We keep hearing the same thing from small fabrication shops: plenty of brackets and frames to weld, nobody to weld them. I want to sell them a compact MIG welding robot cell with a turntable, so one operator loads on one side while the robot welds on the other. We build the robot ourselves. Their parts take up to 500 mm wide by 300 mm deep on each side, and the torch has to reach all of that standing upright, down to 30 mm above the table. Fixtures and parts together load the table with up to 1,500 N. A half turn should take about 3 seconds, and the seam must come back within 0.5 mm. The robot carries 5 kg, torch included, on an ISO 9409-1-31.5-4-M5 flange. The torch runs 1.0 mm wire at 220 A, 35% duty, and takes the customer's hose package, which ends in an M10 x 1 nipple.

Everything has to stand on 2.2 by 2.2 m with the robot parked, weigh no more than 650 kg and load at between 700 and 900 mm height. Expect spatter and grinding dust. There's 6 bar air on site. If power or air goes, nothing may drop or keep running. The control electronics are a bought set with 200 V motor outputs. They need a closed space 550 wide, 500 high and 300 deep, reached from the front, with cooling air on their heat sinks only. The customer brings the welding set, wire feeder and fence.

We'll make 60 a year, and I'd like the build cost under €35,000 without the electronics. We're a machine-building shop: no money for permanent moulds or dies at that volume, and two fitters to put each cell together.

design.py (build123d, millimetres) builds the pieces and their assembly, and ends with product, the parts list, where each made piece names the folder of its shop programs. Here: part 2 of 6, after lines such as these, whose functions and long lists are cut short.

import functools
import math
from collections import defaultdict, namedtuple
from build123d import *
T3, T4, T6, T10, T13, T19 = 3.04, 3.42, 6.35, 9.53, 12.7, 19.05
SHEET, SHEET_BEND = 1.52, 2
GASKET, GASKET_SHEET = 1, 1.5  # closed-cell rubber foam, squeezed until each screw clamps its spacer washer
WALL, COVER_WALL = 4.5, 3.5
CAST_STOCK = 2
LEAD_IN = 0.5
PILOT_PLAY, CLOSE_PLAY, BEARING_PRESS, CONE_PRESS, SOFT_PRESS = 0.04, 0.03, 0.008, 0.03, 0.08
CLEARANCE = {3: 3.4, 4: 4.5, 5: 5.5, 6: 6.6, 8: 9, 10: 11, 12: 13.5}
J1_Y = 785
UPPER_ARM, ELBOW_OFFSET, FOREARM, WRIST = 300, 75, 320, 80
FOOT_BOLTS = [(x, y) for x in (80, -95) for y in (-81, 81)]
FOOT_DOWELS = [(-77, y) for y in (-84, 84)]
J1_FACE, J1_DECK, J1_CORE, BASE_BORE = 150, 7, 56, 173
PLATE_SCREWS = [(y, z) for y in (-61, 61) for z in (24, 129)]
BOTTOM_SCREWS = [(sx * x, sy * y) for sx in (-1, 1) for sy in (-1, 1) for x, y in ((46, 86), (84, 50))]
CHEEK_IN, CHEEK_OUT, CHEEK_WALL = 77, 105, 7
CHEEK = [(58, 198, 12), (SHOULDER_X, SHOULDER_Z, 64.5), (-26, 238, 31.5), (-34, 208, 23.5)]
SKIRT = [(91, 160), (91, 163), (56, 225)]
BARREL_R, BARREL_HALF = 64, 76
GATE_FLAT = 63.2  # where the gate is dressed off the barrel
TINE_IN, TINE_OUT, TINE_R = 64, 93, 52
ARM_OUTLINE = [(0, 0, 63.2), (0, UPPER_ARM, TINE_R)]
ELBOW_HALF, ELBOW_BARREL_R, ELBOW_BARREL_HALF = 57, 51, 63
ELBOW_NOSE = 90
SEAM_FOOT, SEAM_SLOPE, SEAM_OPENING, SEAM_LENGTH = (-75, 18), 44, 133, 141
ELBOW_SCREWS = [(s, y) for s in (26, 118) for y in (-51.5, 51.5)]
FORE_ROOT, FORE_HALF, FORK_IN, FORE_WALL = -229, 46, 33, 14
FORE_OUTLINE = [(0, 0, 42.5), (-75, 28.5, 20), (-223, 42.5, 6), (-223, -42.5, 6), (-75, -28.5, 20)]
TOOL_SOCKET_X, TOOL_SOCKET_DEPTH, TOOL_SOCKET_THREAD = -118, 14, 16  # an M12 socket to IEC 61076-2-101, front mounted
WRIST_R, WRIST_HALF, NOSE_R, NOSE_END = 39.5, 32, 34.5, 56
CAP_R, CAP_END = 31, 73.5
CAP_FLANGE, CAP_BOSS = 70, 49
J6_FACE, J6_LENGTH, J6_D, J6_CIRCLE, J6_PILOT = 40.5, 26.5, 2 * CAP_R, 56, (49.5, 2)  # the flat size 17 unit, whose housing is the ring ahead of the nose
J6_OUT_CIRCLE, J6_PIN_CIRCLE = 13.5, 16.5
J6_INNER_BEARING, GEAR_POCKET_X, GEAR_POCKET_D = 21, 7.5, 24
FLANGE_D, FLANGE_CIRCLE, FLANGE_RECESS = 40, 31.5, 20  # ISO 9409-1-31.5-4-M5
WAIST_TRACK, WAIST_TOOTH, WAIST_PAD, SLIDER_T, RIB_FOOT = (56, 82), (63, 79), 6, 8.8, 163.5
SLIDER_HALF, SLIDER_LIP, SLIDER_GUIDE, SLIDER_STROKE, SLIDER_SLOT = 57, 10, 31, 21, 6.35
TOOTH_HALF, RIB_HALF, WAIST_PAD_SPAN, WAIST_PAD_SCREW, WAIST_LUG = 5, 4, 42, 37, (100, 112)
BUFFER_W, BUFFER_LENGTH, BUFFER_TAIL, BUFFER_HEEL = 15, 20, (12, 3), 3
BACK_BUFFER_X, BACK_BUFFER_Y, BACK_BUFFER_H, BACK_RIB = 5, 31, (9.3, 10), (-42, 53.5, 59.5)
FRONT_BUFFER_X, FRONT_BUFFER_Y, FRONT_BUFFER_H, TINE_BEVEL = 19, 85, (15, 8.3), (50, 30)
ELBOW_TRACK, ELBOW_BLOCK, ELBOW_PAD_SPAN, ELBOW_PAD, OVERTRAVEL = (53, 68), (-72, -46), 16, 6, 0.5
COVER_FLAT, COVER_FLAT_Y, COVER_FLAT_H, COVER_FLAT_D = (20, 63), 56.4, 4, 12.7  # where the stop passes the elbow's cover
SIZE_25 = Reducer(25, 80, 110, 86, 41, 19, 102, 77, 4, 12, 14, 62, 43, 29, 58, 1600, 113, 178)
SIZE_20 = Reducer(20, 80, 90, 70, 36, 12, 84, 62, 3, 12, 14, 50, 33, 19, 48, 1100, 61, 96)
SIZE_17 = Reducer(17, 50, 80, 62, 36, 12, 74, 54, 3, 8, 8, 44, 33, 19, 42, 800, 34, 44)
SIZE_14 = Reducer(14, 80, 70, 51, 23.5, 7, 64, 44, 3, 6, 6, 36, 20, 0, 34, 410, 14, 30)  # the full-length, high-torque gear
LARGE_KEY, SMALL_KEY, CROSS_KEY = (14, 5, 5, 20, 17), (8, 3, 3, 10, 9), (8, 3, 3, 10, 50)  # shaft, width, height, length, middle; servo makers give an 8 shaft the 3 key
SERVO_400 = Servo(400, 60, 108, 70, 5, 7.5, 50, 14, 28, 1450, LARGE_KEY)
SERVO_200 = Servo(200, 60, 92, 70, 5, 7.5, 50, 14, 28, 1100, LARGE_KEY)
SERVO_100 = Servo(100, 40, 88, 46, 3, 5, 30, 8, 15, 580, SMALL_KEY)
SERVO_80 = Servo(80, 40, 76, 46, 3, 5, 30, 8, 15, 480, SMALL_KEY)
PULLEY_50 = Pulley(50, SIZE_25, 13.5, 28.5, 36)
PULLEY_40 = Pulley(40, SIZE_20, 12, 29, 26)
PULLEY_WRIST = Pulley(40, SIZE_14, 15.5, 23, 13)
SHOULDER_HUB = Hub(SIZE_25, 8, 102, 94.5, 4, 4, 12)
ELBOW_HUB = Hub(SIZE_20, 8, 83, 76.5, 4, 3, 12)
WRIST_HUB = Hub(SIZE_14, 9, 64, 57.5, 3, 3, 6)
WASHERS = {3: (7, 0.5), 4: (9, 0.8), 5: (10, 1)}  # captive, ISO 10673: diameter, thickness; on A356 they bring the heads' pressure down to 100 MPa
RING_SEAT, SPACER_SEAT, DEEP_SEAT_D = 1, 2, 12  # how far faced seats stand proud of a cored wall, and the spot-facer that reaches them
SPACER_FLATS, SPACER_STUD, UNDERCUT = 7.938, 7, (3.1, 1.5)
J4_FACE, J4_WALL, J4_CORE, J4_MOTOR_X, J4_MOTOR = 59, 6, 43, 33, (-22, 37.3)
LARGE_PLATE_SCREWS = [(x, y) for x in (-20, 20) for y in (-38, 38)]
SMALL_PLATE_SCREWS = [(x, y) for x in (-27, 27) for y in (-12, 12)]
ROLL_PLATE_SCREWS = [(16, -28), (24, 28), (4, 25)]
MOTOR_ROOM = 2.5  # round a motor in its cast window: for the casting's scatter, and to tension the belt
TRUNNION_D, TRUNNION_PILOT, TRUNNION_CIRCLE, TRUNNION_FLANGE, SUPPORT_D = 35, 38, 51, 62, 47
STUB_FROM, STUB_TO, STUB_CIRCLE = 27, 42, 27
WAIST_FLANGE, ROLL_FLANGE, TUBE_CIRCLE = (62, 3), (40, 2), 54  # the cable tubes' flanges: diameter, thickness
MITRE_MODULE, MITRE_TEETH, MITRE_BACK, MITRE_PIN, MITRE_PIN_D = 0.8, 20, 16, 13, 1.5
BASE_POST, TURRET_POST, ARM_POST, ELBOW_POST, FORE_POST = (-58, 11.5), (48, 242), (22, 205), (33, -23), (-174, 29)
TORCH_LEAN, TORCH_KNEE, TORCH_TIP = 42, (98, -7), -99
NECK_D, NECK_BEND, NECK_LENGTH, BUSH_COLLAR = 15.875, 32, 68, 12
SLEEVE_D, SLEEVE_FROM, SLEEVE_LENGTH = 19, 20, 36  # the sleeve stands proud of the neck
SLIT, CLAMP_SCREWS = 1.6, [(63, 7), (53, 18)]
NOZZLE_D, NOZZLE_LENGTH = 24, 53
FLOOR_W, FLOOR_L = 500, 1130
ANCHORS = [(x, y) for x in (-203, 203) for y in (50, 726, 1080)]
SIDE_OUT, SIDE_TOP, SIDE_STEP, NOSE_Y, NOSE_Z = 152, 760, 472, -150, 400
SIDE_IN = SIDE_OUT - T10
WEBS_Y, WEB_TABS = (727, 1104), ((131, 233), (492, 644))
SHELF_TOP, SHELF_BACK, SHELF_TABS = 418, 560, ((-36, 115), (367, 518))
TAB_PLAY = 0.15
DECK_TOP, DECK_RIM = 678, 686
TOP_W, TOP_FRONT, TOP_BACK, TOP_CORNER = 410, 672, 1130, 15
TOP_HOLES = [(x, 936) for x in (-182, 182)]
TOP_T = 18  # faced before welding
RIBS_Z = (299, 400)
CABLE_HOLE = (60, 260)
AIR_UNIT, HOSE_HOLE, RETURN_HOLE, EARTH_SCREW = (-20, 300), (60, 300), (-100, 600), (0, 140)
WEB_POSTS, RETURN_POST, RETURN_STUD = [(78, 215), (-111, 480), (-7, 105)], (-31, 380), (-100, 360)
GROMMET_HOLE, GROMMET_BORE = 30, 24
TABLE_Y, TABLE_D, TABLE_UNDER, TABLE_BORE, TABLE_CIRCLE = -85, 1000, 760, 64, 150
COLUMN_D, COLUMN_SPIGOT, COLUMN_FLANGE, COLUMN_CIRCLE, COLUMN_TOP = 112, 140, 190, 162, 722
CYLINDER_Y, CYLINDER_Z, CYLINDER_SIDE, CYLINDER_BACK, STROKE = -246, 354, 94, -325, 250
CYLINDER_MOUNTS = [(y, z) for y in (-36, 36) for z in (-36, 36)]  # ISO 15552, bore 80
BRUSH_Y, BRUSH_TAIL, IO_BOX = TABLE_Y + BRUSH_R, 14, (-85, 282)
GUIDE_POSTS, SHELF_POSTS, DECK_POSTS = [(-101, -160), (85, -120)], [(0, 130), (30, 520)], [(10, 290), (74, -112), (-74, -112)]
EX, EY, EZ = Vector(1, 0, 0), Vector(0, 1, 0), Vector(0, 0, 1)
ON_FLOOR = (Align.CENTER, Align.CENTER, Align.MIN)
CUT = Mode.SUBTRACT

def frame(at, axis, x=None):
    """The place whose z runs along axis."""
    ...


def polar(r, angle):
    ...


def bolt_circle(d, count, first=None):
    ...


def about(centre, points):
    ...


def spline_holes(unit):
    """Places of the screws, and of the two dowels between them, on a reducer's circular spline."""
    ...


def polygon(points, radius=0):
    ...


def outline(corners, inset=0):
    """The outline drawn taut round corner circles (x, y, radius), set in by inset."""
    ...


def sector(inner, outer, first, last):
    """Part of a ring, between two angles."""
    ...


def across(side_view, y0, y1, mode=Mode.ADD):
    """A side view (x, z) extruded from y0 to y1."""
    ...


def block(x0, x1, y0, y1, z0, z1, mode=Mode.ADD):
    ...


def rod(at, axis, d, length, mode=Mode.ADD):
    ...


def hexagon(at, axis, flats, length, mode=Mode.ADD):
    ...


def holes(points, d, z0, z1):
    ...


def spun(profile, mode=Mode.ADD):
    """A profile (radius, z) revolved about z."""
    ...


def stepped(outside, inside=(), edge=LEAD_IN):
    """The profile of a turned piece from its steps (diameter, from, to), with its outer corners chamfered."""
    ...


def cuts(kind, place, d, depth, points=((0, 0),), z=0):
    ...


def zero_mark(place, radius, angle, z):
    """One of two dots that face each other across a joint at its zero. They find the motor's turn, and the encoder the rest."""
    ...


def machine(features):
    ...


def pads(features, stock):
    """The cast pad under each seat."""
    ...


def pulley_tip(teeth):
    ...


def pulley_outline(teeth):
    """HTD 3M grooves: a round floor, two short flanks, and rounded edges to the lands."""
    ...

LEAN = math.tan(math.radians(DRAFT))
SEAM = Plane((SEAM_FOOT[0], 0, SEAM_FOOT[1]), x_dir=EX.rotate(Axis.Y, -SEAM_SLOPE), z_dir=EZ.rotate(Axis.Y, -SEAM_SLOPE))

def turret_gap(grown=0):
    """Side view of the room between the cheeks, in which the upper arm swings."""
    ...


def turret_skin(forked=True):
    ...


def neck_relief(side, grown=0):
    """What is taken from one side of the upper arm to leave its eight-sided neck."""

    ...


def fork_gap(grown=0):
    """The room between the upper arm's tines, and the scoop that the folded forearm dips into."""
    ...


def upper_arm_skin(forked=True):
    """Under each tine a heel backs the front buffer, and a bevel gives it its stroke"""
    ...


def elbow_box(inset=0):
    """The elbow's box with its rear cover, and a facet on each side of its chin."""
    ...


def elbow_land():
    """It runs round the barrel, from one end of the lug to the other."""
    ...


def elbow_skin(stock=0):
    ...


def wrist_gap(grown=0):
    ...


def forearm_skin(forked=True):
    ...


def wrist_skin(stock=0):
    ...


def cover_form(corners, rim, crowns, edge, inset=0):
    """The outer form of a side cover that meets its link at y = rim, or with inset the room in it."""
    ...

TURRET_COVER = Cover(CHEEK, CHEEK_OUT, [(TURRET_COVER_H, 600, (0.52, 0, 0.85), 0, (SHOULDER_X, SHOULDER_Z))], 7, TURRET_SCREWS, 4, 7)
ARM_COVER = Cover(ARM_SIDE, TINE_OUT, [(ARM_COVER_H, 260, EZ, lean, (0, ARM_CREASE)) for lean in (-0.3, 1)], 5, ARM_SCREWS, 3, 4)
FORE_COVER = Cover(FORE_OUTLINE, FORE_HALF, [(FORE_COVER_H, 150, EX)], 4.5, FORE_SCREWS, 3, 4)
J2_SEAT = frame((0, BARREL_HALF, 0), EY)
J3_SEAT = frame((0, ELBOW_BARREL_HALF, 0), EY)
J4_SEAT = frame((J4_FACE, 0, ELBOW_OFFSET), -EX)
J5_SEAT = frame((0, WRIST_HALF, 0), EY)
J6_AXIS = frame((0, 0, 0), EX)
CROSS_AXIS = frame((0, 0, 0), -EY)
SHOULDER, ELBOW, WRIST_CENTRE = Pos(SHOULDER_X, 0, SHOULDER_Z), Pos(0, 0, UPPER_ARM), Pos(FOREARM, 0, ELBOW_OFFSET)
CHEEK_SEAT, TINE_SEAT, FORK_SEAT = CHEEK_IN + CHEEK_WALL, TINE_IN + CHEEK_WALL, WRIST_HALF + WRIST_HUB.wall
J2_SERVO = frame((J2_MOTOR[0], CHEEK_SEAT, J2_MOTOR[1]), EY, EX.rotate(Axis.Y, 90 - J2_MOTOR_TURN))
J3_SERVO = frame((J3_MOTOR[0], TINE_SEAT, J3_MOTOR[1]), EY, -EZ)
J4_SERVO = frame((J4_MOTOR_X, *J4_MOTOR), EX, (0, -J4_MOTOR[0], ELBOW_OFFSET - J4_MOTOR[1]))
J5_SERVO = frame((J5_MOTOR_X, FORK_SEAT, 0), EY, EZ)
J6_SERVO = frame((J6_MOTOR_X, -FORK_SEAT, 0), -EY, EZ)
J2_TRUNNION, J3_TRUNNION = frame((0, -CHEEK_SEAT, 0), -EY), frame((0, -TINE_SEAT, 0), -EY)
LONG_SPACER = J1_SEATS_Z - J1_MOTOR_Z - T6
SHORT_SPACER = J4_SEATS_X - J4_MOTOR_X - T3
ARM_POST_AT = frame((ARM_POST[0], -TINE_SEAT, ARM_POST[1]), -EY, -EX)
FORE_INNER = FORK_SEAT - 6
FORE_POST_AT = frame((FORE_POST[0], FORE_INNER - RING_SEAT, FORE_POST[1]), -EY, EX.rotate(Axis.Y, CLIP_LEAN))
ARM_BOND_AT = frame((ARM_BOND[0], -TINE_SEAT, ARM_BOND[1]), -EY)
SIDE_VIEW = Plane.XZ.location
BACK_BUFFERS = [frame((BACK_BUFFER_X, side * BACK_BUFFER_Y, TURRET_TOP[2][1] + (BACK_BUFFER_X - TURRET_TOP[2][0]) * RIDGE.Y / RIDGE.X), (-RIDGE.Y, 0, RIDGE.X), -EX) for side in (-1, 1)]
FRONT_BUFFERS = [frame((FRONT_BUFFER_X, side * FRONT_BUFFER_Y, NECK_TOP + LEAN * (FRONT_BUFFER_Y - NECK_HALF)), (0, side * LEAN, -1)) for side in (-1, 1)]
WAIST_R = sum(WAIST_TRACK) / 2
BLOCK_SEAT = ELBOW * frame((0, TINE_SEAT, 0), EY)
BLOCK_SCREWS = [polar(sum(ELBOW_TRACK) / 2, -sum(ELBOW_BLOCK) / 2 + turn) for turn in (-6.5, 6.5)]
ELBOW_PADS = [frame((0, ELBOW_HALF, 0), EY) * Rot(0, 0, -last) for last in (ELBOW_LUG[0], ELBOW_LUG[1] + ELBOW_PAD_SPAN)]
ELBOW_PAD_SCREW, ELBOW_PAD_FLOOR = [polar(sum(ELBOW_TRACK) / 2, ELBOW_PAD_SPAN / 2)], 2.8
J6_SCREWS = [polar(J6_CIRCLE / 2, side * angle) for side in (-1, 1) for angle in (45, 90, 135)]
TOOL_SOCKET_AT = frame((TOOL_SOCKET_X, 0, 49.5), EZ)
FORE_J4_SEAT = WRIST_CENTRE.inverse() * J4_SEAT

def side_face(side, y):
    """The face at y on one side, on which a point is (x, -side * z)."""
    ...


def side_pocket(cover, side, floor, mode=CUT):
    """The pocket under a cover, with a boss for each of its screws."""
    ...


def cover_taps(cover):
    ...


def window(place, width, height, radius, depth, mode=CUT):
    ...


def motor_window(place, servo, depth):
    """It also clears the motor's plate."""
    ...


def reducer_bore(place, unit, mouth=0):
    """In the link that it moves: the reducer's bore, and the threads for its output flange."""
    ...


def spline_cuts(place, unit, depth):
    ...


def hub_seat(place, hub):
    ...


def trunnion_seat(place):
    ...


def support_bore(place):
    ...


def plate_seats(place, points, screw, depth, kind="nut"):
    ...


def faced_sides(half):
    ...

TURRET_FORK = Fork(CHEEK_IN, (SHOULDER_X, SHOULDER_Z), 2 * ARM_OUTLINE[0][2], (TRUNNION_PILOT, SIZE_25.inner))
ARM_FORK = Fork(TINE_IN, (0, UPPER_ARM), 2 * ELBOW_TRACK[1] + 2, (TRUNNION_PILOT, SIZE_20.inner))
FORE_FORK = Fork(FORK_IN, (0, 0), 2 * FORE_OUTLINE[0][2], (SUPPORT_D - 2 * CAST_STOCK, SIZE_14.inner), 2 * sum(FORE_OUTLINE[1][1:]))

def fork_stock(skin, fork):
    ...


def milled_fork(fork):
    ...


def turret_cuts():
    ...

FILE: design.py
@functools.cache
def turret_casting():
    floor, under = J1_FACE + SIZE_25.length + 9, SKIRT[0][1] - CAST_STOCK
    with BuildPart() as turret:
        add(turret_skin())
        fork_stock(turret_skin(), TURRET_FORK)
        rod((0, 0, under), EZ, 2 * SKIRT[0][0], CAST_STOCK)
        with BuildPart(mode=CUT):
            across(outline(CHEEK, WALL + 1.2), -CHEEK_IN + 1, CHEEK_IN - 1)
            across(turret_gap(WALL + 0.5), -CHEEK_IN, CHEEK_IN, CUT)
            block(-100, 100, -100, 100, 100, floor, CUT)
        with BuildPart(mode=CUT):
            spun([(61, under), (85, under), (85, 163), (73.5, 182), (61, 182)])
            extrude(Plane.XY.offset(RIB_FOOT) * sector(60, 86, 180 - RIB_HALF, 180 + RIB_HALF), 30, dir=EZ, mode=CUT)  # the rib that meets the stop
        for side in (-1, 1):
            side_pocket(TURRET_COVER, side, CHEEK_SEAT - 1)
        rod((0, 0, under), EZ, 84, floor - under + 1, CUT)
        motor_window(J2_SERVO, SERVO_400, 10)
        window(frame((-4, -CHEEK_SEAT, 233), -EY), 72, 62, 22, 10)
        pads(turret_cuts(), CAST_STOCK)
        for x, y in LARGE_PLATE_SCREWS:
            rod((J2_SERVO * Pos(x, y, -2)).position, -EY, 9, 12)
        for at in BACK_BUFFERS:
            rod((at * Pos((BUFFER_TAIL[0] + BUFFER_LENGTH) / 2, 0, -1)).position, -Plane(at).z_dir, BUFFER_LENGTH, 7)
    return turret.part


def make_turret():
    with BuildPart() as turret:
        add(turret_casting())
        faced_sides(CHEEK_OUT)
        milled_fork(TURRET_FORK)
        split(bisect_by=Plane.XY.offset(SKIRT[0][1]))
        machine(turret_cuts())
    return turret.part


def upper_arm_cuts():
    return (
        [c for side in (-1, 1) for c in cuts("bore", side_face(side, BARREL_HALF + CAST_STOCK), 2 * BARREL_R + 2, CAST_STOCK)]
        + reducer_bore(J2_SEAT, SIZE_25)
        + support_bore(J2_TRUNNION)
        + hub_seat(ELBOW * J3_SEAT, ELBOW_HUB)
        + trunnion_seat(ELBOW * J3_TRUNNION)
        + plate_seats(J3_SERVO, LARGE_PLATE_SCREWS, 4, 8)
        + plate_seats(ARM_POST_AT, [(0, 0)], 4, 7.5)
        + plate_seats(ARM_BOND_AT, [(0, 0)], 4, 7.5)
        + cuts("seat", BLOCK_SEAT, 12.5, 25, BLOCK_SCREWS)
        + cuts("drill", BLOCK_SEAT, 6.2, CHEEK_WALL + 0.5, BLOCK_SCREWS)
        + [c for at in FRONT_BUFFERS for c in cuts("nut", at, 4, BUFFER_HEEL + 7, z=BUFFER_HEEL)]
        + zero_mark(SIDE_VIEW, BARREL_R - LEAN * BARREL_HALF, 135, 4 - BARREL_HALF)
        + zero_mark(ELBOW * SIDE_VIEW, TINE_R - LEAN * TINE_IN, 170, TINE_IN + 4)
        + cover_taps(ARM_COVER)
    )


@functools.cache
def upper_arm_casting():
    shoulder = BARREL_HALF - SIZE_25.length - 9
    with BuildPart() as arm:
        add(upper_arm_skin())
        fork_stock(upper_arm_skin(), ARM_FORK)
        with BuildPart(mode=CUT):
            across(outline(ARM_OUTLINE, WALL + 1), -TINE_IN + 1, TINE_IN - 1)
            for side in (-1, 1):
                add(neck_relief(side, WALL), mode=CUT)
            add(fork_gap(WALL), mode=CUT)
            rod((0, -BARREL_HALF + 5, 0), EY, 2 * (BARREL_R - WALL - 1), 120)
            rod((0, shoulder, 0), EY, 2 * (BARREL_R - 2), 80, CUT)
            rod((0, -BARREL_HALF, 0), EY, SUPPORT_D + 12, 18, CUT)
            block(-BARREL_R, BACK_RIB[0], -TINE_IN, TINE_IN, *BACK_RIB[1:], CUT)  # a rib where the back buffers bear
        rod((0, 0, 0), EY, 88, BARREL_HALF + 4, CUT)
        rod((0, 0, 0), -EY, SUPPORT_D - 4, BARREL_HALF + 4, CUT)
        for side in (-1, 1):
            side_pocket(ARM_COVER, side, TINE_SEAT - 1)
        motor_window(J3_SERVO, SERVO_200, 10)
        window(frame((0, -TINE_SEAT, 128), -EY), 76, 56, 14, 10)
        pads(upper_arm_cuts(), CAST_STOCK)
    return arm.part


def make_upper_arm():
    with BuildPart() as arm:
        add(upper_arm_casting())
        faced_sides(TINE_OUT)
        milled_fork(ARM_FORK)
        split(bisect_by=Plane.XY.offset(-GATE_FLAT))
        machine(upper_arm_cuts())
    return arm.part


def elbow_cuts():
    nose, wall = frame((ELBOW_NOSE, 0, ELBOW_OFFSET), EX), ELBOW_NOSE - J4_FACE
    seats, spacers = J4_SERVO * Pos(0, 0, T3 + SHORT_SPACER) * Rot(180, 0, 0), [(x, -y) for x, y in ROLL_PLATE_SCREWS]
    return (
        reducer_bore(J3_SEAT, SIZE_20)
        + support_bore(J3_TRUNNION)
        + cuts("fit", nose, SIZE_17.outer + 10, 6)
        + cuts("bore", nose, SIZE_17.outer + 6, wall - 3)
        + cuts("fit", nose, SIZE_17.inner, 3, z=3 - wall)
        + spline_cuts(nose * Pos(0, 0, -wall), SIZE_17, J4_WALL + RING_SEAT + 0.5)
        + cuts("seat", J4_SEAT, WASHERS[3][0] + 2, 3, spline_holes(SIZE_17)[0], J4_WALL + RING_SEAT)
        + cuts("seat", seats, DEEP_SEAT_D, 3, spacers)
        + cuts("nut", seats, 4, J4_WALL + RING_SEAT + 3.5, spacers)
        + zero_mark(SIDE_VIEW, ELBOW_BARREL_R - LEAN * ELBOW_HALF, 170, ELBOW_BARREL_HALF - 2)
        + zero_mark(nose, 50, -90, -3)
        + cuts("tap", SEAM.location, 4, 10, ELBOW_SCREWS)
        + [c for at in ELBOW_PADS for c in cuts("nut", at, 3, WALL + 1, ELBOW_PAD_SCREW)]
    )


@functools.cache
def elbow_casting():
    shoulder = ELBOW_BARREL_HALF - SIZE_20.length - 8
    with BuildPart() as elbow:
        add(elbow_skin(CAST_STOCK))
        with BuildPart(mode=CUT):
            add(elbow_box(WALL))
            block(J4_FACE - J4_WALL, 100, -70, 70, ELBOW_OFFSET - 49, 150, CUT)
            add(SEAM * Pos(SEAM_OPENING + 25, 0, 0) * Box(50, 120, 10, mode=Mode.PRIVATE), mode=CUT)
            rod((0, -ELBOW_HALF + WALL + 1, 0), EY, 2 * (ELBOW_BARREL_R - WALL - 1), 90)
            rod((0, shoulder, 0), EY, 2 * (ELBOW_BARREL_R - 1), 60, CUT)
            rod((0, -ELBOW_BARREL_HALF, 0), EY, SUPPORT_D + 11, 18, CUT)
            for s, y in ELBOW_SCREWS:
                rod(SEAM.from_local_coords((s, y, 5)), -SEAM.z_dir, 12, 21, CUT)
        rod((0, 0, 0), EY, 72, 70, CUT)
        rod((0, 0, 0), -EY, SUPPORT_D - 4, 70, CUT)
        rod((40, 0, ELBOW_OFFSET), EX, J4_CORE, 60, CUT)
        pads(elbow_cuts(), CAST_STOCK)
    return elbow.part


def make_elbow():
    with BuildPart() as elbow:
        add(elbow_casting())
        faced_sides(ELBOW_BARREL_HALF)
        across(elbow_land(), ELBOW_HALF, ELBOW_BARREL_HALF, CUT)
        split(bisect_by=SEAM, keep=Keep.BOTTOM)
        split(bisect_by=Plane.YZ.offset(ELBOW_NOSE), keep=Keep.BOTTOM)
        machine(elbow_cuts())
    return elbow.part


def forearm_cuts():
    support = side_face(-1, FORK_SEAT)
    return (
        reducer_bore(FORE_J4_SEAT, SIZE_17, FOREARM + FORE_ROOT - J4_FACE)
        + cuts("bore", FORE_J4_SEAT, ROLL_FLANGE[0] + 0.5, ROLL_FLANGE[1], z=-SIZE_17.length)
        + cuts("seat", FORE_POST_AT, DEEP_SEAT_D, 3)
        + cuts("nut", side_face(1, FORK_SEAT - 1), 4, 6.5 + CAST_STOCK, [(FORE_POST[0], -FORE_POST[1])])
        + hub_seat(J5_SEAT, WRIST_HUB)
        + cuts("seat", support, SUPPORT_D + 13, 6)
        + cuts("fit", support, SUPPORT_D - BEARING_PRESS, 7)
        + plate_seats(J5_SERVO, SMALL_PLATE_SCREWS, 3, 8)
        + plate_seats(J6_SERVO, SMALL_PLATE_SCREWS, 3, 8)
        + cuts("seat", TOOL_SOCKET_AT, 28, 5)
        + cuts("nut", TOOL_SOCKET_AT, TOOL_SOCKET_THREAD, 7)
        + zero_mark(J6_AXIS, FORE_OUTLINE[2][1] + FORE_OUTLINE[2][2], -90, FORE_ROOT + 3)
        + zero_mark(SIDE_VIEW, FORE_OUTLINE[0][2] - LEAN * FORK_IN, -80, FORK_IN + 3)
        + cover_taps(FORE_COVER)
    )


@functools.cache
def forearm_casting():
    with BuildPart() as forearm:
        add(forearm_skin())
        fork_stock(forearm_skin(), FORE_FORK)
        split(bisect_by=Plane.YZ.offset(FORE_ROOT - CAST_STOCK))
        with BuildPart(mode=CUT):
            across(outline(FORE_OUTLINE, WALL + 0.4), -FORE_INNER, FORE_INNER)
            across(wrist_gap(WALL), -FORE_INNER, FORE_INNER, CUT)
            for side in (-1, 1):
                side_pocket(FORE_COVER, side, FORK_SEAT - 1, Mode.ADD)
            block(-300, FORE_ROOT + FORE_WALL, -60, 60, -60, 60, CUT)
        rod((FORE_ROOT - 5, 0, 0), EX, 22, 22, CUT)
        for servo in (J5_SERVO, J6_SERVO):
            window(servo, SERVO_80.frame + 2 * MOTOR_ROOM, SERVO_80.frame + 2 * MOTOR_ROOM, 4, 7)
        window(frame((-195, FORK_SEAT, 0), EY), 28, 72, 10, 7)
        window(frame((-98, FORK_SEAT, 0), EY), 38, 72, 10, 7)
        window(frame((-164, -FORK_SEAT, 0), -EY), 90, 72, 10, 7)
        pads(forearm_cuts(), CAST_STOCK)
        rod((0, 0, 0), -EY, SUPPORT_D - 4, 45, CUT)
    return forearm.part


def make_forearm():
    with BuildPart() as forearm:
        add(forearm_casting())
        faced_sides(FORE_HALF)
        milled_fork(FORE_FORK)
        split(bisect_by=Plane.YZ.offset(FORE_ROOT))
        machine(forearm_cuts())
    return forearm.part


def wrist_cuts():
    return (
        reducer_bore(J5_SEAT, SIZE_14)
        + cuts("fit", CROSS_AXIS, TRUNNION_D + PILOT_PLAY, WRIST_HALF - STUB_FROM, z=WRIST_HALF)
        + cuts("drill", CROSS_AXIS, 20, STUB_FROM + WRIST_HALF - SIZE_14.length + 0.5, z=STUB_FROM)
        + cuts("tap", CROSS_AXIS, 3, 7, bolt_circle(STUB_CIRCLE, 4), STUB_FROM)
        + cuts("fit", J6_AXIS, J6_D, NOSE_END - J6_FACE, z=NOSE_END)
        + cuts("bore", J5_SEAT, GEAR_POCKET_D, WRIST_HALF - SIZE_14.length + 9.5, [(GEAR_POCKET_X, 0)], -SIZE_14.length)
        + cuts("fit", J6_AXIS, 13 - BEARING_PRESS, J6_FACE - J6_INNER_BEARING, z=J6_FACE)
        + cuts("drill", J6_AXIS, 11, 5, z=J6_INNER_BEARING)
        + cuts("tap", J6_AXIS, 3, 6.5, J6_SCREWS, J6_FACE)
        + zero_mark(SIDE_VIEW, WRIST_R - LEAN * WRIST_HALF, -80, WRIST_HALF - 3)
    )


def wrist_casting():
    return wrist_skin(CAST_STOCK)


def make_wrist():
    with BuildPart() as wrist:
        add(wrist_casting())
        faced_sides(WRIST_HALF)
        split(bisect_by=Plane.YZ.offset(NOSE_END), keep=Keep.BOTTOM)
        machine(wrist_cuts())
    return wrist.part


NOTCH = {3: 9.525, 4: 11.113}


def cover_notches(cover):
    """Each screw sits in a notch that runs out through the cover's edge."""
    edge = outline(cover.corners).wire()
    outward = [(edge.closest_points(Vector(at))[0] - Vector(at)).normalized() * 16 for at in cover.screws]
    return [((x, z), (x + way.X, z + way.Y)) for (x, z), way in zip(cover.screws, outward)]


def cover_cuts(cover):
    return cuts("drill", side_face(-1, cover.seat), CLEARANCE[cover.screw], cover.seat + 0.5, cover.screws)


def cover_casting(cover):
    with BuildPart() as shell:
        add(cover_form(*cover[:4]))
        split(bisect_by=Plane.XZ.offset(-CAST_STOCK))
        with BuildPart(mode=CUT):
            add(cover_form(*cover[:4], COVER_WALL))
            with Locations(*[frame((x, 5, z), -EY) for x, z in cover.screws]):
                Cone(cover.screw + 5, cover.screw + 6, 26, align=ON_FLOOR, mode=CUT)
    return shell.part


def side_cover(cover):
    with BuildPart() as shell:
        add(cover_casting(cover))
        split(bisect_by=Plane.XZ)
        with BuildSketch(Plane.XZ.offset(cover.seat)) as notches:
            for screw, outside in cover_notches(cover):
                SlotCenterPoint(outside, screw, NOTCH[cover.screw])
        extrude(notches.sketch, 20, mode=CUT)
        machine(cover_cuts(cover))
    return shell.part


def make_turret_cable_cover():
    return side_cover(TURRET_COVER)


def make_turret_belt_cover():
    with BuildPart() as shell:
        add(side_cover(TURRET_COVER))
        mirror(about=Plane.XZ, mode=Mode.REPLACE)
    return shell.part


def make_upper_arm_cover():
    return side_cover(ARM_COVER)


def make_forearm_cover():
    return side_cover(FORE_COVER)


def washer_hole(screw):
    """The foam grips each spacer washer."""
    return 2 * screw - 0.4


def side_gasket(cover):
    with BuildPart() as gasket:
        with BuildSketch():
            add(outline(cover.corners, LEAN * cover.rim + 0.2))
            with BuildSketch(mode=CUT):
                add(outline(cover.corners, LEAN * cover.rim + WALL))
                with Locations(*cover.screws):
                    Circle(cover.screw + 2, mode=CUT)
                offset(amount=-1)
                offset(amount=1)
            with Locations(*cover.screws):
                Circle(washer_hole(cover.screw) / 2, mode=CUT)
        extrude(amount=GASKET_SHEET)
    return gasket.part


def make_turret_gasket():
    return side_gasket(TURRET_COVER)


def make_upper_arm_gasket():
    return side_gasket(ARM_COVER)


def make_forearm_gasket():
    return side_gasket(FORE_COVER)


def elbow_cover_cuts():
    return cuts("bore", Pos(0, 0, 34), 12.5, 28, ELBOW_SCREWS) + cuts("drill", Pos(0, 0, 6), CLEARANCE[4], 6.5, ELBOW_SCREWS)


def elbow_cover_form(inset=0):
    """The elbow's box above the seam, lying on z = 0, its sides drawn in for draft."""
    half = ELBOW_HALF - inset - 0.1
    with BuildPart() as form:
        add(SEAM.offset(GASKET).location.inverse() * elbow_box(inset))
        extrude(Plane.YZ.offset(-20) * polygon([(-half, -CAST_STOCK), (half, -CAST_STOCK), (half - 1.5, 50), (1.5 - half, 50)]), 20 + SEAM_LENGTH - inset, dir=EX, mode=Mode.INTERSECT)
    return form.part


def elbow_cover_casting():
    with BuildPart() as shell:
        add(elbow_cover_form())
        with BuildPart(mode=CUT):
            add(elbow_cover_form(COVER_WALL))
            with Locations(*[(x, y, -3) for x, y in ELBOW_SCREWS]):
                Cone(9, 10.5, 45, align=ON_FLOOR, mode=CUT)
    return shell.part

def make_elbow_cover():
    with BuildPart() as shell:
        add(elbow_cover_casting())
        split(bisect_by=Plane.XY)
        with BuildSketch(), Locations((sum(COVER_FLAT) / 2, COVER_FLAT_Y + COVER_FLAT_D / 2)):
            SlotCenterToCenter(COVER_FLAT[1] - COVER_FLAT[0], COVER_FLAT_D)
        extrude(amount=COVER_FLAT_H, mode=CUT)
        machine(elbow_cover_cuts())
    return shell.part


def make_elbow_gasket():
    with BuildPart() as gasket:
        with BuildSketch():
            rectangle(1.5, SEAM_LENGTH, 0.2 - ELBOW_HALF, ELBOW_HALF - 0.2, 4)
            with BuildSketch(mode=CUT):
                rectangle(8, SEAM_OPENING, WALL - ELBOW_HALF, ELBOW_HALF - WALL, 2)
                with Locations(*ELBOW_SCREWS):
                    Circle(6, mode=CUT)
            with Locations(*ELBOW_SCREWS):
                Circle(washer_hole(4) / 2, mode=CUT)
        extrude(amount=GASKET_SHEET)
    return gasket.part


# ================================================================ The arm's turned and cut pieces

# A turned piece: its profile, and what is drilled into it afterwards.
Turned = namedtuple("Turned", "profile cuts", defaults=((),))


def turned(piece):
    with BuildPart() as part:
        spun(piece.profile)
        machine(piece.cuts)
    return part.part


def turned_hub(hub):
    unit, top = hub.reducer, hub.wall + hub.thick
    bore = [(unit.hub + 6, -2, top)] if unit.bore else [(unit.hub + 9, -2, top - 7), (32 - BEARING_PRESS, top - 7, top)]  # for a 6804 bearing
    profile = stepped([(unit.recess - PILOT_PLAY, -2, 0), (unit.inner - PILOT_PLAY, 0, hub.wall), (hub.outer, hub.wall, top)], bore)
    inner = spline_cuts(Pos(0, 0, top), unit, top + 0.5)
    return Turned(profile, inner + cuts("drill", Pos(0, 0, top), CLEARANCE[hub.screw], hub.thick + 0.5, bolt_circle(hub.circle, hub.count)))


def make_shoulder_hub():
    return turned(turned_hub(SHOULDER_HUB))


def make_elbow_hub():
    return turned(turned_hub(ELBOW_HUB))


def make_wrist_hub():
    return turned(turned_hub(WRIST_HUB))


TRUNNION = Turned(
    stepped([(TRUNNION_D + BEARING_PRESS, -23, -CHEEK_WALL), (TRUNNION_PILOT - PILOT_PLAY, -CHEEK_WALL, 0), (TRUNNION_FLANGE, 0, 4)], [(28, -23, 4)], 0.6),
    cuts("drill", Pos(0, 0, 4), CLEARANCE[4], 4.5, bolt_circle(TRUNNION_CIRCLE, 4)),
)
STUB = Turned(
    stepped([(TRUNNION_D + BEARING_PRESS, STUB_FROM, STUB_TO)], [(16 - BEARING_PRESS, STUB_FROM, STUB_FROM + 5), (14, STUB_FROM + 5, STUB_TO - 5), (16 - BEARING_PRESS, STUB_TO - 5, STUB_TO)]),
    cuts("drill", Pos(0, 0, STUB_TO), CLEARANCE[3], STUB_TO - STUB_FROM + 0.5, bolt_circle(STUB_CIRCLE, 4)),
)
J6_END = J6_FACE + J6_LENGTH
J6_SHOULDER, J6_PINS = J6_END - J6_PILOT[1], bolt_circle(J6_PIN_CIRCLE, 2, 0)
WRIST_CAP = Turned(
    stepped([(J6_D, J6_SHOULDER, CAP_FLANGE), (CAP_BOSS, CAP_FLANGE, CAP_END)], [(J6_PILOT[0], J6_SHOULDER, J6_END + 0.3), (32, J6_END + 0.3, CAP_END - 4), (35, CAP_END - 4, CAP_END)], 0.6),
    cuts("drill", Pos(0, 0, CAP_FLANGE), CLEARANCE[3], CAP_FLANGE - J6_SHOULDER + 0.5, J6_SCREWS) + zero_mark(Pos(), CAP_R, -67.5, CAP_FLANGE - 2.5),
)
FLANGE_DOWEL = [(FLANGE_CIRCLE / 2, 0)]
TOOL_FLANGE = Turned(
    stepped([(25, J6_END, WRIST - 6), (FLANGE_D, WRIST - 6, WRIST)], [(6, J6_END, J6_END + 4), (FLANGE_RECESS, J6_END + 4, WRIST)]),
    cuts("nut", Pos(0, 0, WRIST), 5, 6.5, bolt_circle(FLANGE_CIRCLE, 4))
    + cuts("ream", Pos(0, 0, WRIST), 5, 6.5, FLANGE_DOWEL)
    + cuts("drill", Pos(0, 0, J6_END + 4), CLEARANCE[3], 4.5, bolt_circle(J6_OUT_CIRCLE, 6))
    + cuts("ream", Pos(0, 0, J6_END + 4), 3, 4.5, J6_PINS)
    + zero_mark(Pos(), FLANGE_D / 2, -67.5, WRIST - 3),
)


def make_trunnion():
    return turned(TRUNNION)


def make_wrist_stub():
    return turned(STUB)


def make_wrist_cap():
    return turned(WRIST_CAP)


def make_tool_flange():
    return turned(TOOL_FLANGE)


def turned_pulley(pulley):
    """Turned from toothed bar. The wrist's is solid: it shuts the mitre gears' grease off from the belt."""
    unit, pilot = pulley.reducer, pulley.reducer.hub - PILOT_PLAY
    seat = pulley.end if unit.bore else pulley.end - 4
    hub = [(pilot, -1.5, pulley.start)] if unit.bore else [(pilot, -1.5, 3), (unit.hub + BEARING_PRESS, 3.5, pulley.start)]
    inside = [(unit.bore, -1.5, pulley.end)] if unit.bore else []
    recess = [] if unit.bore else cuts("bore", Pos(0, 0, pulley.end), 21, pulley.end - seat)
    profile = stepped([*hub, (pulley_tip(pulley.teeth) + 1, pulley.start, pulley.end)], inside, 0.3)
    return Turned(profile, recess + cuts("drill", Pos(0, 0, seat), CLEARANCE[3], seat + 2, bolt_circle(pulley.circle, 3)))


def reducer_pulley(pulley):
    with BuildPart() as wheel:
        extrude(pulley_outline(pulley.teeth), pulley.end + 1, both=True)
        add(turned(turned_pulley(pulley)), mode=Mode.INTERSECT)
    return wheel.part


def make_large_pulley():
    return reducer_pulley(PULLEY_50)


def make_middle_pulley():
    return reducer_pulley(PULLEY_40)


def make_wrist_pulley():
    return reducer_pulley(PULLEY_WRIST)


def turned_tube(unit, bore, flange, thick, points=()):
    """Keeps the harness off the fast hollow shaft. Its collar centres it in the reducer's output, and its flange is screwed to that or shut in behind it."""
    back, foot, top = -unit.length - thick, -unit.length, unit.length
    profile = stepped([(flange, back, foot), (unit.bore + 9 + SOFT_PRESS, foot, foot + 2), (unit.bore - 2, foot + 2, top)], [(bore + 8, back, foot), (bore, foot, top)], 0.4)
    return Turned(profile, cuts("drill", frame((0, 0, back), -EZ), CLEARANCE[3], thick + 0.5, points))


TUBE_SCREWS = bolt_circle(TUBE_CIRCLE, 3)
WAIST_TUBE, ROLL_TUBE = turned_tube(SIZE_25, 18, *WAIST_FLANGE, TUBE_SCREWS), turned_tube(SIZE_17, 14, *ROLL_FLANGE)


def make_waist_cable_tube():
    return turned(WAIST_TUBE)


def make_roll_cable_tube():
    return turned(ROLL_TUBE)


def turned_spacer(length):
    corners = round(SPACER_FLATS / math.cos(math.radians(30)), 1)
    return Turned(stepped([(corners, 0, length), (4, length, length + SPACER_STUD)], edge=0), cuts("tap", frame((0, 0, 0), -EZ), 4, 9))


def spacer(length):
    """A motor's pillar, screwed onto a faced seat. A step of 0.05 between pillars tilts J1's motor by 0.07 degrees and J4's by 0.15."""
    with BuildPart() as pillar:
        hexagon((0, 0, 0), EZ, SPACER_FLATS, length + SPACER_STUD)
        add(turned(turned_spacer(length)), mode=Mode.INTERSECT)
        add(ring(UNDERCUT[0], SPACER_FLATS, length, length + UNDERCUT[1]), mode=CUT)
    return pillar.part


def make_long_spacer():
    return spacer(LONG_SPACER)


def make_short_spacer():
    return spacer(SHORT_SPACER)


JOURNAL, INPUT_JOURNAL, INPUT_STEP, INPUT_END = 8 + BEARING_PRESS, 6 + BEARING_PRESS, J6_FACE + 1, J6_FACE + 11
PIN_HOLE = cuts("drill", frame((2.5, 0, MITRE_PIN), EX), MITRE_PIN_D, 5.5)
INPUT_SHAFT = Turned(stepped([(5 - 0.02, 6, MITRE_BACK), (INPUT_JOURNAL, MITRE_BACK, J6_INNER_BEARING + 5), (7.5, J6_INNER_BEARING + 5, J6_FACE - 5), (INPUT_JOURNAL, J6_FACE - 5, INPUT_STEP), (6 - CLOSE_PLAY, INPUT_STEP + LEAD_IN, INPUT_END)], edge=0.3), PIN_HOLE)
INPUT_FLAT = (2.5 - CLOSE_PLAY / 2, J6_FACE + 2)  # its distance from the axis, and where it starts
CROSS_SHAFT = Turned(stepped([(5 - 0.02, 6, MITRE_BACK), (10, MITRE_BACK, STUB_FROM), (JOURNAL, STUB_FROM, 56)], edge=0.3), PIN_HOLE)


def make_input_shaft():
    with BuildPart() as shaft:
        add(turned(INPUT_SHAFT))
        block(INPUT_FLAT[0], 10, -10, 10, INPUT_FLAT[1], INPUT_END, CUT)
    return shaft.part


def make_cross_shaft():
    with BuildPart() as shaft:
        add(turned(CROSS_SHAFT))
        extrude(key_outline(CROSS_KEY), 5, mode=CUT)
    return shaft.part


# A cut plate: its outline as the laser leaves it, its thickness, and what is drilled into it afterwards.
Plate = namedtuple("Plate", "blank thick cuts", defaults=((),))


def plate(piece):
    with BuildPart() as part:
        extrude(piece.blank, piece.thick, dir=EZ)
        machine(piece.cuts)
    return part.part


def pierced(points, d):
    with Locations(*points):
        Circle(d / 2, mode=CUT)


def motor_plate(servo, thick, rim, points, screw, more=(), slant=0):
    """The slots let the motor slide along its belt to tension it."""
    with BuildSketch() as blank:
        add(rim)
        pierced([(0, 0)], servo.spigot + 0.4)
        with Locations(*points):
            SlotCenterToCenter(2, CLEARANCE[screw], slant, mode=CUT)
    return Plate(blank.sketch, thick, cuts("nut", Pos(0, 0, thick), servo.screw, thick + 0.5, bolt_circle(servo.circle, 4)) + list(more))


def large_motor_plate():
    rim = outline([(sx * x, sy * y, r) for sx, sy in ((1, 1), (-1, 1), (-1, -1), (1, -1)) for x, y, r in [(24.5, 25, 5.4), (20, 37.4, 5.6)][:: sx * sy]])
    gap = polygon([(18, -13), (32, -13), (32, 13), (18, 13)])  # passes the screw heads on the waist's pulley
    return motor_plate(SERVO_400, T6, rim - gap, LARGE_PLATE_SCREWS, 4, slant=-45)


def small_motor_plate():
    return motor_plate(SERVO_80, T3, outline([(28, 15.5, 4.5), (-28, 15.5, 4.5), (-28, -15.5, 4.5), (28, -15.5, 4.5)]), SMALL_PLATE_SCREWS, 3, slant=90)


def roll_motor_plate():
    rim = polygon([(-20, -20), (10, -34), (22, -34), (26, -28), (38, -28), (38, -19), (30, -17), (22, -10), (22, 17), (31, 23), (31, 34), (-1, 30.5), (-20, 20)], 3)
    return motor_plate(SERVO_100, T3, rim, ROLL_PLATE_SCREWS, 4, cuts("nut", Pos(0, 0, T3), 4, T3 + 0.5, [ELBOW_POST]))


def make_large_motor_plate():
    return plate(large_motor_plate())


def make_small_motor_plate():
    return plate(small_motor_plate())


def make_roll_motor_plate():
    return plate(roll_motor_plate())


def slider_outline():
    return sector(*WAIST_TRACK, -SLIDER_HALF - SLIDER_LIP, SLIDER_HALF + SLIDER_LIP)


def tooth_outline():
    return sector(*WAIST_TOOTH, -TOOTH_HALF, TOOTH_HALF)


def make_waist_stop():
    """Slides between two pads along the wall of the base's groove. Two shoulder screws hold it down, and its lips keep the pads down."""
    with BuildPart() as stop:
        extrude(slider_outline(), SLIDER_T, dir=EZ)
        extrude(sector(WAIST_TRACK[0] - 1, WAIST_TRACK[1] + 1, SLIDER_HALF, 360 - SLIDER_HALF), WAIST_PAD, dir=EZ, mode=CUT)
        extrude(tooth_outline(), T19, dir=EZ)
        with BuildSketch():
            for middle in (SLIDER_GUIDE, -SLIDER_GUIDE):
                SlotArc(Edge.make_circle(WAIST_R, start_angle=middle - SLIDER_STROKE, end_angle=middle + SLIDER_STROKE), SLIDER_SLOT)
        extrude(amount=SLIDER_T, mode=CUT)
    return stop.part


def make_waist_pad():
    with BuildPart() as pad:
        extrude(sector(*WAIST_TRACK, 0, WAIST_PAD_SPAN), WAIST_PAD, dir=EZ)
        holes([polar(WAIST_R, WAIST_PAD_SCREW)], CLEARANCE[4], 0, WAIST_PAD)
    return pad.part


def buffer(heights, heel=0):
    """Seen from the side: a block to be crushed, and a tail for its screw."""
    (tail, thick), near = BUFFER_TAIL, BUFFER_TAIL[0] / 2
    under = [(near - tail, heel), (near, heel), (near, 0)] if heel else [(near - tail, 0)]
    side = polygon([*under, (near + BUFFER_LENGTH, 0), (near + BUFFER_LENGTH, heights[1]), (near, heights[0]), (near, heel + thick), (near - tail, heel + thick)])
    return Plate(side, BUFFER_W, cuts("drill", frame((0, heel + thick, BUFFER_W / 2), EY), CLEARANCE[4], thick + 0.5))


def make_stop_buffer():
    return plate(buffer(FRONT_BUFFER_H, BUFFER_HEEL))


def make_back_buffer():
    return plate(buffer(BACK_BUFFER_H))


def elbow_stop():
    """Its two screws bear 29 kN in shear, three times what crushes a pad."""
    return Plate(sector(*ELBOW_TRACK, -ELBOW_BLOCK[1], -ELBOW_BLOCK[0]), T6, cuts("nut", Pos(0, 0, T6), 6, T6 + 0.5, BLOCK_SCREWS))


def make_elbow_stop():
    return plate(elbow_stop())


def elbow_pad():
    top = Pos(0, 0, ELBOW_PAD)
    sunk = cuts("bore", top, 6, ELBOW_PAD - ELBOW_PAD_FLOOR, ELBOW_PAD_SCREW) + cuts("drill", top, CLEARANCE[3], ELBOW_PAD + 0.5, ELBOW_PAD_SCREW)
    return Plate(sector(*ELBOW_TRACK, 0, ELBOW_PAD_SPAN), ELBOW_PAD, sunk)


def make_elbow_pad():
    return plate(elbow_pad())


def bottom_outline(opening=0):
    with BuildSketch() as blank:
        Circle(91)
        for x, y in BOTTOM_SCREWS:
            with Locations((0.95 * x, 0.95 * y)):
                SlotCenterToCenter(10, 13, rotation=math.degrees(math.atan2(y, x)))
        pierced(BOTTOM_SCREWS, washer_hole(4) if opening else CLEARANCE[4])
        if opening:
            pierced([(0, 0)], opening)
    return blank.sketch


def make_bottom_cover():
    return plate(Plate(bottom_outline(), SHEET))


def make_bottom_gasket():
    return plate(Plate(bottom_outline(BASE_BORE), GASKET_SHEET))


# On the connector plate, seen from behind
SOCKET_AT, BOARD_AT, BATTERY_AT, BATTERY_LEAD, EARTH_AT = (29, 76.5), (-27, 80), (-27, 80), (-27, 37), (1, 40)
SOCKET_SCREWS = [(x, y) for x in (-16, 16) for y in (-41.5, 41.5)]  # bulkhead housing, size 10B
BOARD_SIZE, BOARD_SCREWS = (48, 78), [(x, y) for x in (-19, 19) for y in (-34, 34)]
BATTERY_SCREWS = [(0, y) for y in (-33, 33)]


def connector_outline():
    with BuildSketch() as blank:
        with Locations((0, 76.5)):
            RectangleRounded(133, 118, 5)
        pierced(PLATE_SCREWS, CLEARANCE[4])
    return blank.sketch


def connector_plate():
    with BuildSketch() as blank:
        add(connector_outline())
        with Locations(SOCKET_AT):
            RectangleRounded(36, 66, 3, mode=CUT)
        pierced([BATTERY_LEAD], 7)
    small = about(SOCKET_AT, SOCKET_SCREWS) + about(BOARD_AT, BOARD_SCREWS) + about(BATTERY_AT, BATTERY_SCREWS)
    return Plate(blank.sketch, T3, cuts("nut", Pos(0, 0, T3), 3, T3 + 0.5, small) + cuts("nut", Pos(0, 0, T3), 4, T3 + 0.5, [EARTH_AT]))


def make_connector_plate():
    return plate(connector_plate())


def make_connector_gasket():
    with BuildPart() as gasket:
        with BuildSketch():
            add(connector_outline())
            with Locations((0, 76.5)):
                RectangleRounded(110, 94, 8, mode=CUT)
            pierced(PLATE_SCREWS, washer_hole(4))
        extrude(amount=GASKET_SHEET)
    return gasket.part


def make_junction_board():
    with BuildPart() as board:
        with BuildSketch():
            Rectangle(*BOARD_SIZE)
            pierced(BOARD_SCREWS, 3.2)
        extrude(amount=1.6)
    return board.part


# ================================================================ Torch

TORCH_UP = EZ.rotate(Axis.Y, -TORCH_LEAN)
KNEE = Vector(TORCH_KNEE[0], 0, TORCH_KNEE[1])
# Only the copper current tube is bent. A soft silicone sleeve is pushed round its bend, and a straight laminate tube is glued onto each leg:
# the jacket, which the holder clamps, and the insulator under the nozzle's bush
TUBE_D, TUBE_WALL, GLUE_PLAY, JACKET_FROM, NECK_END = 12.7, 2.5, 0.1, 16, -56
# The foot's screws are tightened with 3 N m to 3 kN. Steel washers spread that over glass-epoxy bushes: 65 MPa, of the 400 that they bear
FOOT_FACE, BUSH_FLANGE, BUSH_HOLE = 8, (11, 2), 6.4
NECK_TANGENT = NECK_BEND * math.tan(math.radians(TORCH_LEAN / 2))
NECK_START = KNEE + TORCH_UP * NECK_LENGTH
NOZZLE_TOP = TORCH_TIP + NOZZLE_LENGTH
# Two close spigots and a dowel in reamed holes put the tip back within 0.3 mm.
INSULATOR = Turned(
    stepped([(FLANGE_RECESS - CLOSE_PLAY, -3, 0), (43, 0, 3)], [(14, -3, 3)]),
    cuts("drill", Pos(0, 0, 3), CLEARANCE[5], 3.5, bolt_circle(FLANGE_CIRCLE, 4)) + cuts("ream", Pos(0, 0, 3), 5, 3.5, FLANGE_DOWEL),
)
TORCH_FOOT = Turned(
    stepped([(14 - CLOSE_PLAY, 0.5, 3), (43, 3, FOOT_FACE)]),
    cuts("drill", Pos(0, 0, FOOT_FACE), BUSH_HOLE, 5.5, bolt_circle(FLANGE_CIRCLE, 4)) + cuts("ream", Pos(0, 0, FOOT_FACE), 5, 5.5, FLANGE_DOWEL),
)
TORCH_SLEEVE = Turned(stepped([(SLEEVE_D, 0, SLEEVE_LENGTH)], [(NECK_D + PILOT_PLAY, 0, SLEEVE_LENGTH)], 0.4))
# The diffuser seats on the current tube and shuts in a ceramic ring; the nozzle screws onto a dead steel bush
NECK_THREAD, NOZZLE_THREAD, FINE = 10, 20, 1
NECK_TAPPED, NOZZLE_TAPPED, DIFFUSER_STUD, RUN_OUT = 12, 12, 10, 2
BUSH_TOP, BUSH_FOOT, RING_FOOT, TIP_SEAT = NOZZLE_TOP + BUSH_COLLAR, NECK_END, NECK_END - 2.5, NECK_END - 20
DIFFUSER_FLATS, DIFFUSER_FLATS_H = 10, 8
NOZZLE_BUSH = Turned(
    stepped(
        [(NOZZLE_THREAD, BUSH_FOOT, NOZZLE_TOP), (NOZZLE_D - 1, NOZZLE_TOP, NOZZLE_TOP + 2), (18, NOZZLE_TOP + 2, BUSH_TOP)],
        [(16, BUSH_FOOT, BUSH_TOP)],
        0.3,
    )
)
NECK_JACKET = Turned(stepped([(NECK_D, JACKET_FROM, NECK_LENGTH)], [(TUBE_D + GLUE_PLAY, JACKET_FROM, NECK_LENGTH)], 0.3))
NOZZLE_INSULATOR = Turned(stepped([(16 + SOFT_PRESS, BUSH_FOOT, BUSH_TOP)], [(TUBE_D + GLUE_PLAY, BUSH_FOOT, BUSH_TOP)], 0.3))
DIFFUSER = Turned(
    stepped(
        [(12, TIP_SEAT, RING_FOOT - 2), (15, RING_FOOT - 2, RING_FOOT), (TUBE_D, RING_FOOT, NECK_END), (NECK_THREAD, NECK_END, NECK_END + DIFFUSER_STUD)],
        [(5, TIP_SEAT, NECK_END - 9), (6.8, NECK_END - 9, NECK_END + DIFFUSER_STUD)],
        0,
    ),
    cuts("nut", frame((0, 0, TIP_SEAT), -EZ), 6, 6) + [c for x, y in bolt_circle(12, 4) for c in cuts("drill", frame((x, y, NECK_END - 7), (x, y, 0), EZ), 2.5, 3.5)],
)
NECK_ENDS = [(NECK_START, TORCH_UP), (Vector(KNEE.X, 0, NECK_END), -EZ)]  # the hose package's M10 x 1 nipple brings wire, gas and current to the first


def turned_nozzle():
    r, relief = (NOZZLE_THREAD - FINE) / 2, NOZZLE_THREAD / 2 + 0.2
    outside = [(8.5, TORCH_TIP), (10.8, TORCH_TIP + 22), (NOZZLE_D / 2, TORCH_TIP + 23), (NOZZLE_D / 2, NOZZLE_TOP - 0.5), (11.5, NOZZLE_TOP)]
    return Turned(outside + [(relief, NOZZLE_TOP), (relief, NOZZLE_TOP - RUN_OUT - 1), (r, NOZZLE_TOP - RUN_OUT - 1), (r, TORCH_TIP + 27), (7, TORCH_TIP + 12), (7, TORCH_TIP)])


def make_torch_insulator():
    return turned(INSULATOR)


def make_torch_foot():
    return turned(TORCH_FOOT)


def torch_web(threaded):
    """One is welded to each side of the sleeve's slit; two screws draw them together."""
    edge = [KNEE + TORCH_UP * s + TORCH_UP.cross(EY) * (SLEEVE_D / 2) for s in (SLEEVE_FROM + 2, SLEEVE_FROM + SLEEVE_LENGTH - 2)]
    drilled = cuts("nut" if threaded else "drill", Pos(0, 0, T4), 4 if threaded else CLEARANCE[4], T4 + 0.5, CLAMP_SCREWS)
    return Plate(polygon([(FOOT_FACE, -16), *[(p.X, p.Z) for p in edge], (FOOT_FACE, 16)]), T4, drilled)


def make_torch_web():
    return plate(torch_web(threaded=True))


def make_torch_clamp_web():
    return plate(torch_web(threaded=False))


def make_torch_sleeve():
    with BuildPart() as sleeve:
        add(turned(TORCH_SLEEVE))
        block(-SLIT / 2, SLIT / 2, 0, SLEEVE_D, 0, SLEEVE_LENGTH, CUT)
    return sleeve.part


def swan_neck(outer, inner, end, length=NECK_LENGTH):
    start = KNEE + TORCH_UP * length
    with BuildPart() as tube:
        with BuildLine():
            straight = Line(start, KNEE + TORCH_UP * NECK_TANGENT)
            bend = TangentArc(straight @ 1, KNEE - EZ * NECK_TANGENT, tangent=straight % 1)
            Line(bend @ 1, (KNEE.X, 0, end))
        with BuildSketch(Plane(start, z_dir=TORCH_UP)):
            Circle(outer / 2)
            Circle(inner / 2, mode=CUT)
        sweep()
    return tube.part


def make_neck_jacket():
    return turned(NECK_JACKET)


def make_nozzle_insulator():
    return turned(NOZZLE_INSULATOR)


def make_torch_neck():
    core = (NECK_THREAD - FINE) / 2
    steps = [(NECK_THREAD / 2 + 0.1, 0, RUN_OUT + 1), (NECK_THREAD / 2, RUN_OUT + 1, NECK_TAPPED), (core, NECK_TAPPED, NECK_TAPPED + 2)]
    socket = turned(Turned([(0, 0), *[(r, -z) for r, *ends in steps for z in ends], (0, -NECK_TAPPED - 2 - 0.6 * core)]))
    with BuildPart() as neck:
        add(swan_neck(TUBE_D, TUBE_D - 2 * TUBE_WALL, NECK_END))
        add([frame(*end) * socket for end in NECK_ENDS], mode=CUT)
    return neck.part


def make_gas_diffuser():
    with BuildPart() as diffuser:
        add(turned(DIFFUSER))
        for side in (-1, 1):
            block(-8, 8, side * DIFFUSER_FLATS / 2, side * 8, TIP_SEAT, TIP_SEAT + DIFFUSER_FLATS_H, CUT)
    return diffuser.part


def make_nozzle_bush():
    return turned(NOZZLE_BUSH)


def make_gas_nozzle():
    with BuildPart() as nozzle:
        spun(turned_nozzle().profile)
        rod((0, 0, NOZZLE_TOP), -EZ, NOZZLE_THREAD, NOZZLE_TAPPED, CUT)
    return nozzle.part


# ================================================================ Pedestal


def rectangle(x0, x1, y0, y1, radius=0, mode=Mode.ADD):
    add(polygon([(x0, y0), (x1, y0), (x1, y1), (x0, y1)], radius), mode=mode)


def tabs(spans):
    for start, end in spans:
        rectangle(-SIDE_OUT + 1.5, SIDE_OUT - 1.5, start, end)


def make_floor_plate():
    with BuildPart() as floor:
        with BuildSketch():
            rectangle(-FLOOR_W / 2, FLOOR_W / 2, 0, FLOOR_L, 2)
            rectangle(-105, 105, 82, 650, 10, CUT)
            pierced(ANCHORS, 18)
        extrude(amount=T13)
    return floor.part


def make_side_plate():
    with BuildPart() as side:
        with BuildSketch():
            add(polygon([(0, T13), (FLOOR_L, T13), (FLOOR_L, SIDE_TOP), (SIDE_STEP, SIDE_TOP), (SIDE_STEP, DECK_RIM), (NOSE_Y, DECK_RIM), (NOSE_Y, NOSE_Z)]))
            for y in WEBS_Y:
                for z0, z1 in WEB_TABS:
                    rectangle(y - TAB_PLAY, y + T10 + TAB_PLAY, z0 - TAB_PLAY, z1 + TAB_PLAY, mode=CUT)
            for y0, y1 in SHELF_TABS:
                rectangle(y0 - TAB_PLAY, y1 + TAB_PLAY, SHELF_TOP - T10 - TAB_PLAY, SHELF_TOP + TAB_PLAY, mode=CUT)
        extrude(amount=T10)
    return side.part


AIR_UNIT_SCREWS = [(-32, 16), (32, 16)]


def web():
    with BuildSketch() as blank:
        rectangle(-SIDE_IN, SIDE_IN, T13, SIDE_TOP)
        tabs(WEB_TABS)
        pierced([HOSE_HOLE, RETURN_HOLE], GROMMET_HOLE)
    top = Pos(0, 0, T10)
    threads = ((4, WEB_POSTS), (5, about(AIR_UNIT, AIR_UNIT_SCREWS)), (6, [EARTH_SCREW]), (8, [RETURN_STUD]))
    return Plate(blank.sketch, T10, [c for d, points in threads for c in cuts("nut", top, d, T10 + 0.5, points)])


def make_web():
    return plate(web())


def shelf():
    with BuildSketch() as blank:
        rectangle(-SIDE_IN, SIDE_IN, NOSE_Y, SHELF_BACK)
        add(outline([(0, TABLE_Y, 112), (SIDE_IN - 12, NOSE_Y + 3, 5), (0, TABLE_Y + 100, 112), (12 - SIDE_IN, NOSE_Y + 3, 5)]))
        tabs(SHELF_TABS)
        pierced([(0, TABLE_Y)], COLUMN_SPIGOT + 0.4)
        pierced([CABLE_HOLE], GROMMET_HOLE)
    top = Pos(0, 0, T10)
    bolts = cuts("drill", top, CLEARANCE[10], T10 + 0.5, about((0, TABLE_Y), bolt_circle(COLUMN_CIRCLE, 8, 0)))
    return Plate(blank.sketch, T10, bolts + cuts("nut", top, 4, T10 + 0.5, SHELF_POSTS))


def make_shelf():
    return plate(shelf())


BRUSH_SCREWS = [(-30, 0), (30, 0)]
IO_BOX_SCREWS = [(0, -74), (0, 74)]


def deck():
    with BuildSketch() as blank:
        rectangle(-SIDE_IN, SIDE_IN, NOSE_Y, WEBS_Y[0])
        pierced([(0, TABLE_Y)], COLUMN_D + 4)
        pierced([(0, BRUSH_Y)], 24)
        pierced([CABLE_HOLE], GROMMET_HOLE)
    top = Pos(0, 0, T10)
    return Plate(blank.sketch, T10, cuts("nut", top, 8, T10 + 0.5, about((0, BRUSH_Y), BRUSH_SCREWS)) + cuts("nut", top, 4, T10 + 0.5, about(IO_BOX, IO_BOX_SCREWS) + DECK_POSTS + [RETURN_POST]))


def make_deck():
    return plate(deck())


def under_arm(points):
    return [(y, J1_Y - x) for x, y in points]


def top_plate():
    with BuildSketch() as blank:
        rectangle(-TOP_W / 2, TOP_W / 2, TOP_FRONT, TOP_BACK)
        chamfer(blank.vertices(), TOP_CORNER)
        pierced(TOP_HOLES, 20)
    top = Pos(0, 0, TOP_T)
    return Plate(blank.sketch, TOP_T, cuts("nut", top, 10, TOP_T + 0.5, under_arm(FOOT_BOLTS)) + cuts("ream", top, 8, 12.5, under_arm(FOOT_DOWELS)))


def make_top_plate():
    return plate(top_plate())


CYLINDER_FRONT = CYLINDER_Y - CYLINDER_SIDE / 2


def make_cylinder_rib():
    end = CYLINDER_BACK - T6
    with BuildPart() as rib:
        with BuildSketch() as blank:
            add(polygon([(-SIDE_OUT, -2), (-172, -2), (-378, -134), (end, CYLINDER_FRONT), (CYLINDER_BACK, CYLINDER_FRONT), (CYLINDER_BACK, -190), (-SIDE_OUT, -146)]))
            fillet([v for v in blank.vertices() if v.Y > -140 and v.X < -SIDE_OUT - 1], 22)
            add(polygon([(-178, -34), (-250, -80), (-246, -146), (-178, -129)], 12), mode=CUT)
            add(polygon([(-270, -92), (-354, -146), (-345, -176), (-266, -151)], 10), mode=CUT)
        extrude(amount=T6)
    return rib.part


def make_cylinder_end_plate():
    with BuildPart() as end:
        with BuildSketch():
            rectangle(CYLINDER_FRONT, -193, RIBS_Z[0] + T6, RIBS_Z[1])
            pierced([(CYLINDER_Y, CYLINDER_Z)], 46)
            pierced(about((CYLINDER_Y, CYLINDER_Z), CYLINDER_MOUNTS), CLEARANCE[10])
        extrude(amount=T6)
    return end.part


EAR_MOUNTS = [(y, z) for y, z in CYLINDER_MOUNTS if y > 0]


def make_cylinder_ear():
    """Holds the cylinder's front; the rack runs through its window."""
    slope = NOSE_Y / (NOSE_Z - T13)
    with BuildPart() as ear:
        with BuildSketch():
            add(polygon([(NOSE_Y, 424), (-222, 410), (-222, 296), (slope * (296 - T13), 296), (slope * (306 - T13), 306), (-198, 306), (-198, 386), (slope * (386 - T13), 386), (NOSE_Y, NOSE_Z)]))
            pierced(about((CYLINDER_Y, CYLINDER_Z), EAR_MOUNTS), CLEARANCE[10])
        extrude(amount=T10)
    return ear.part
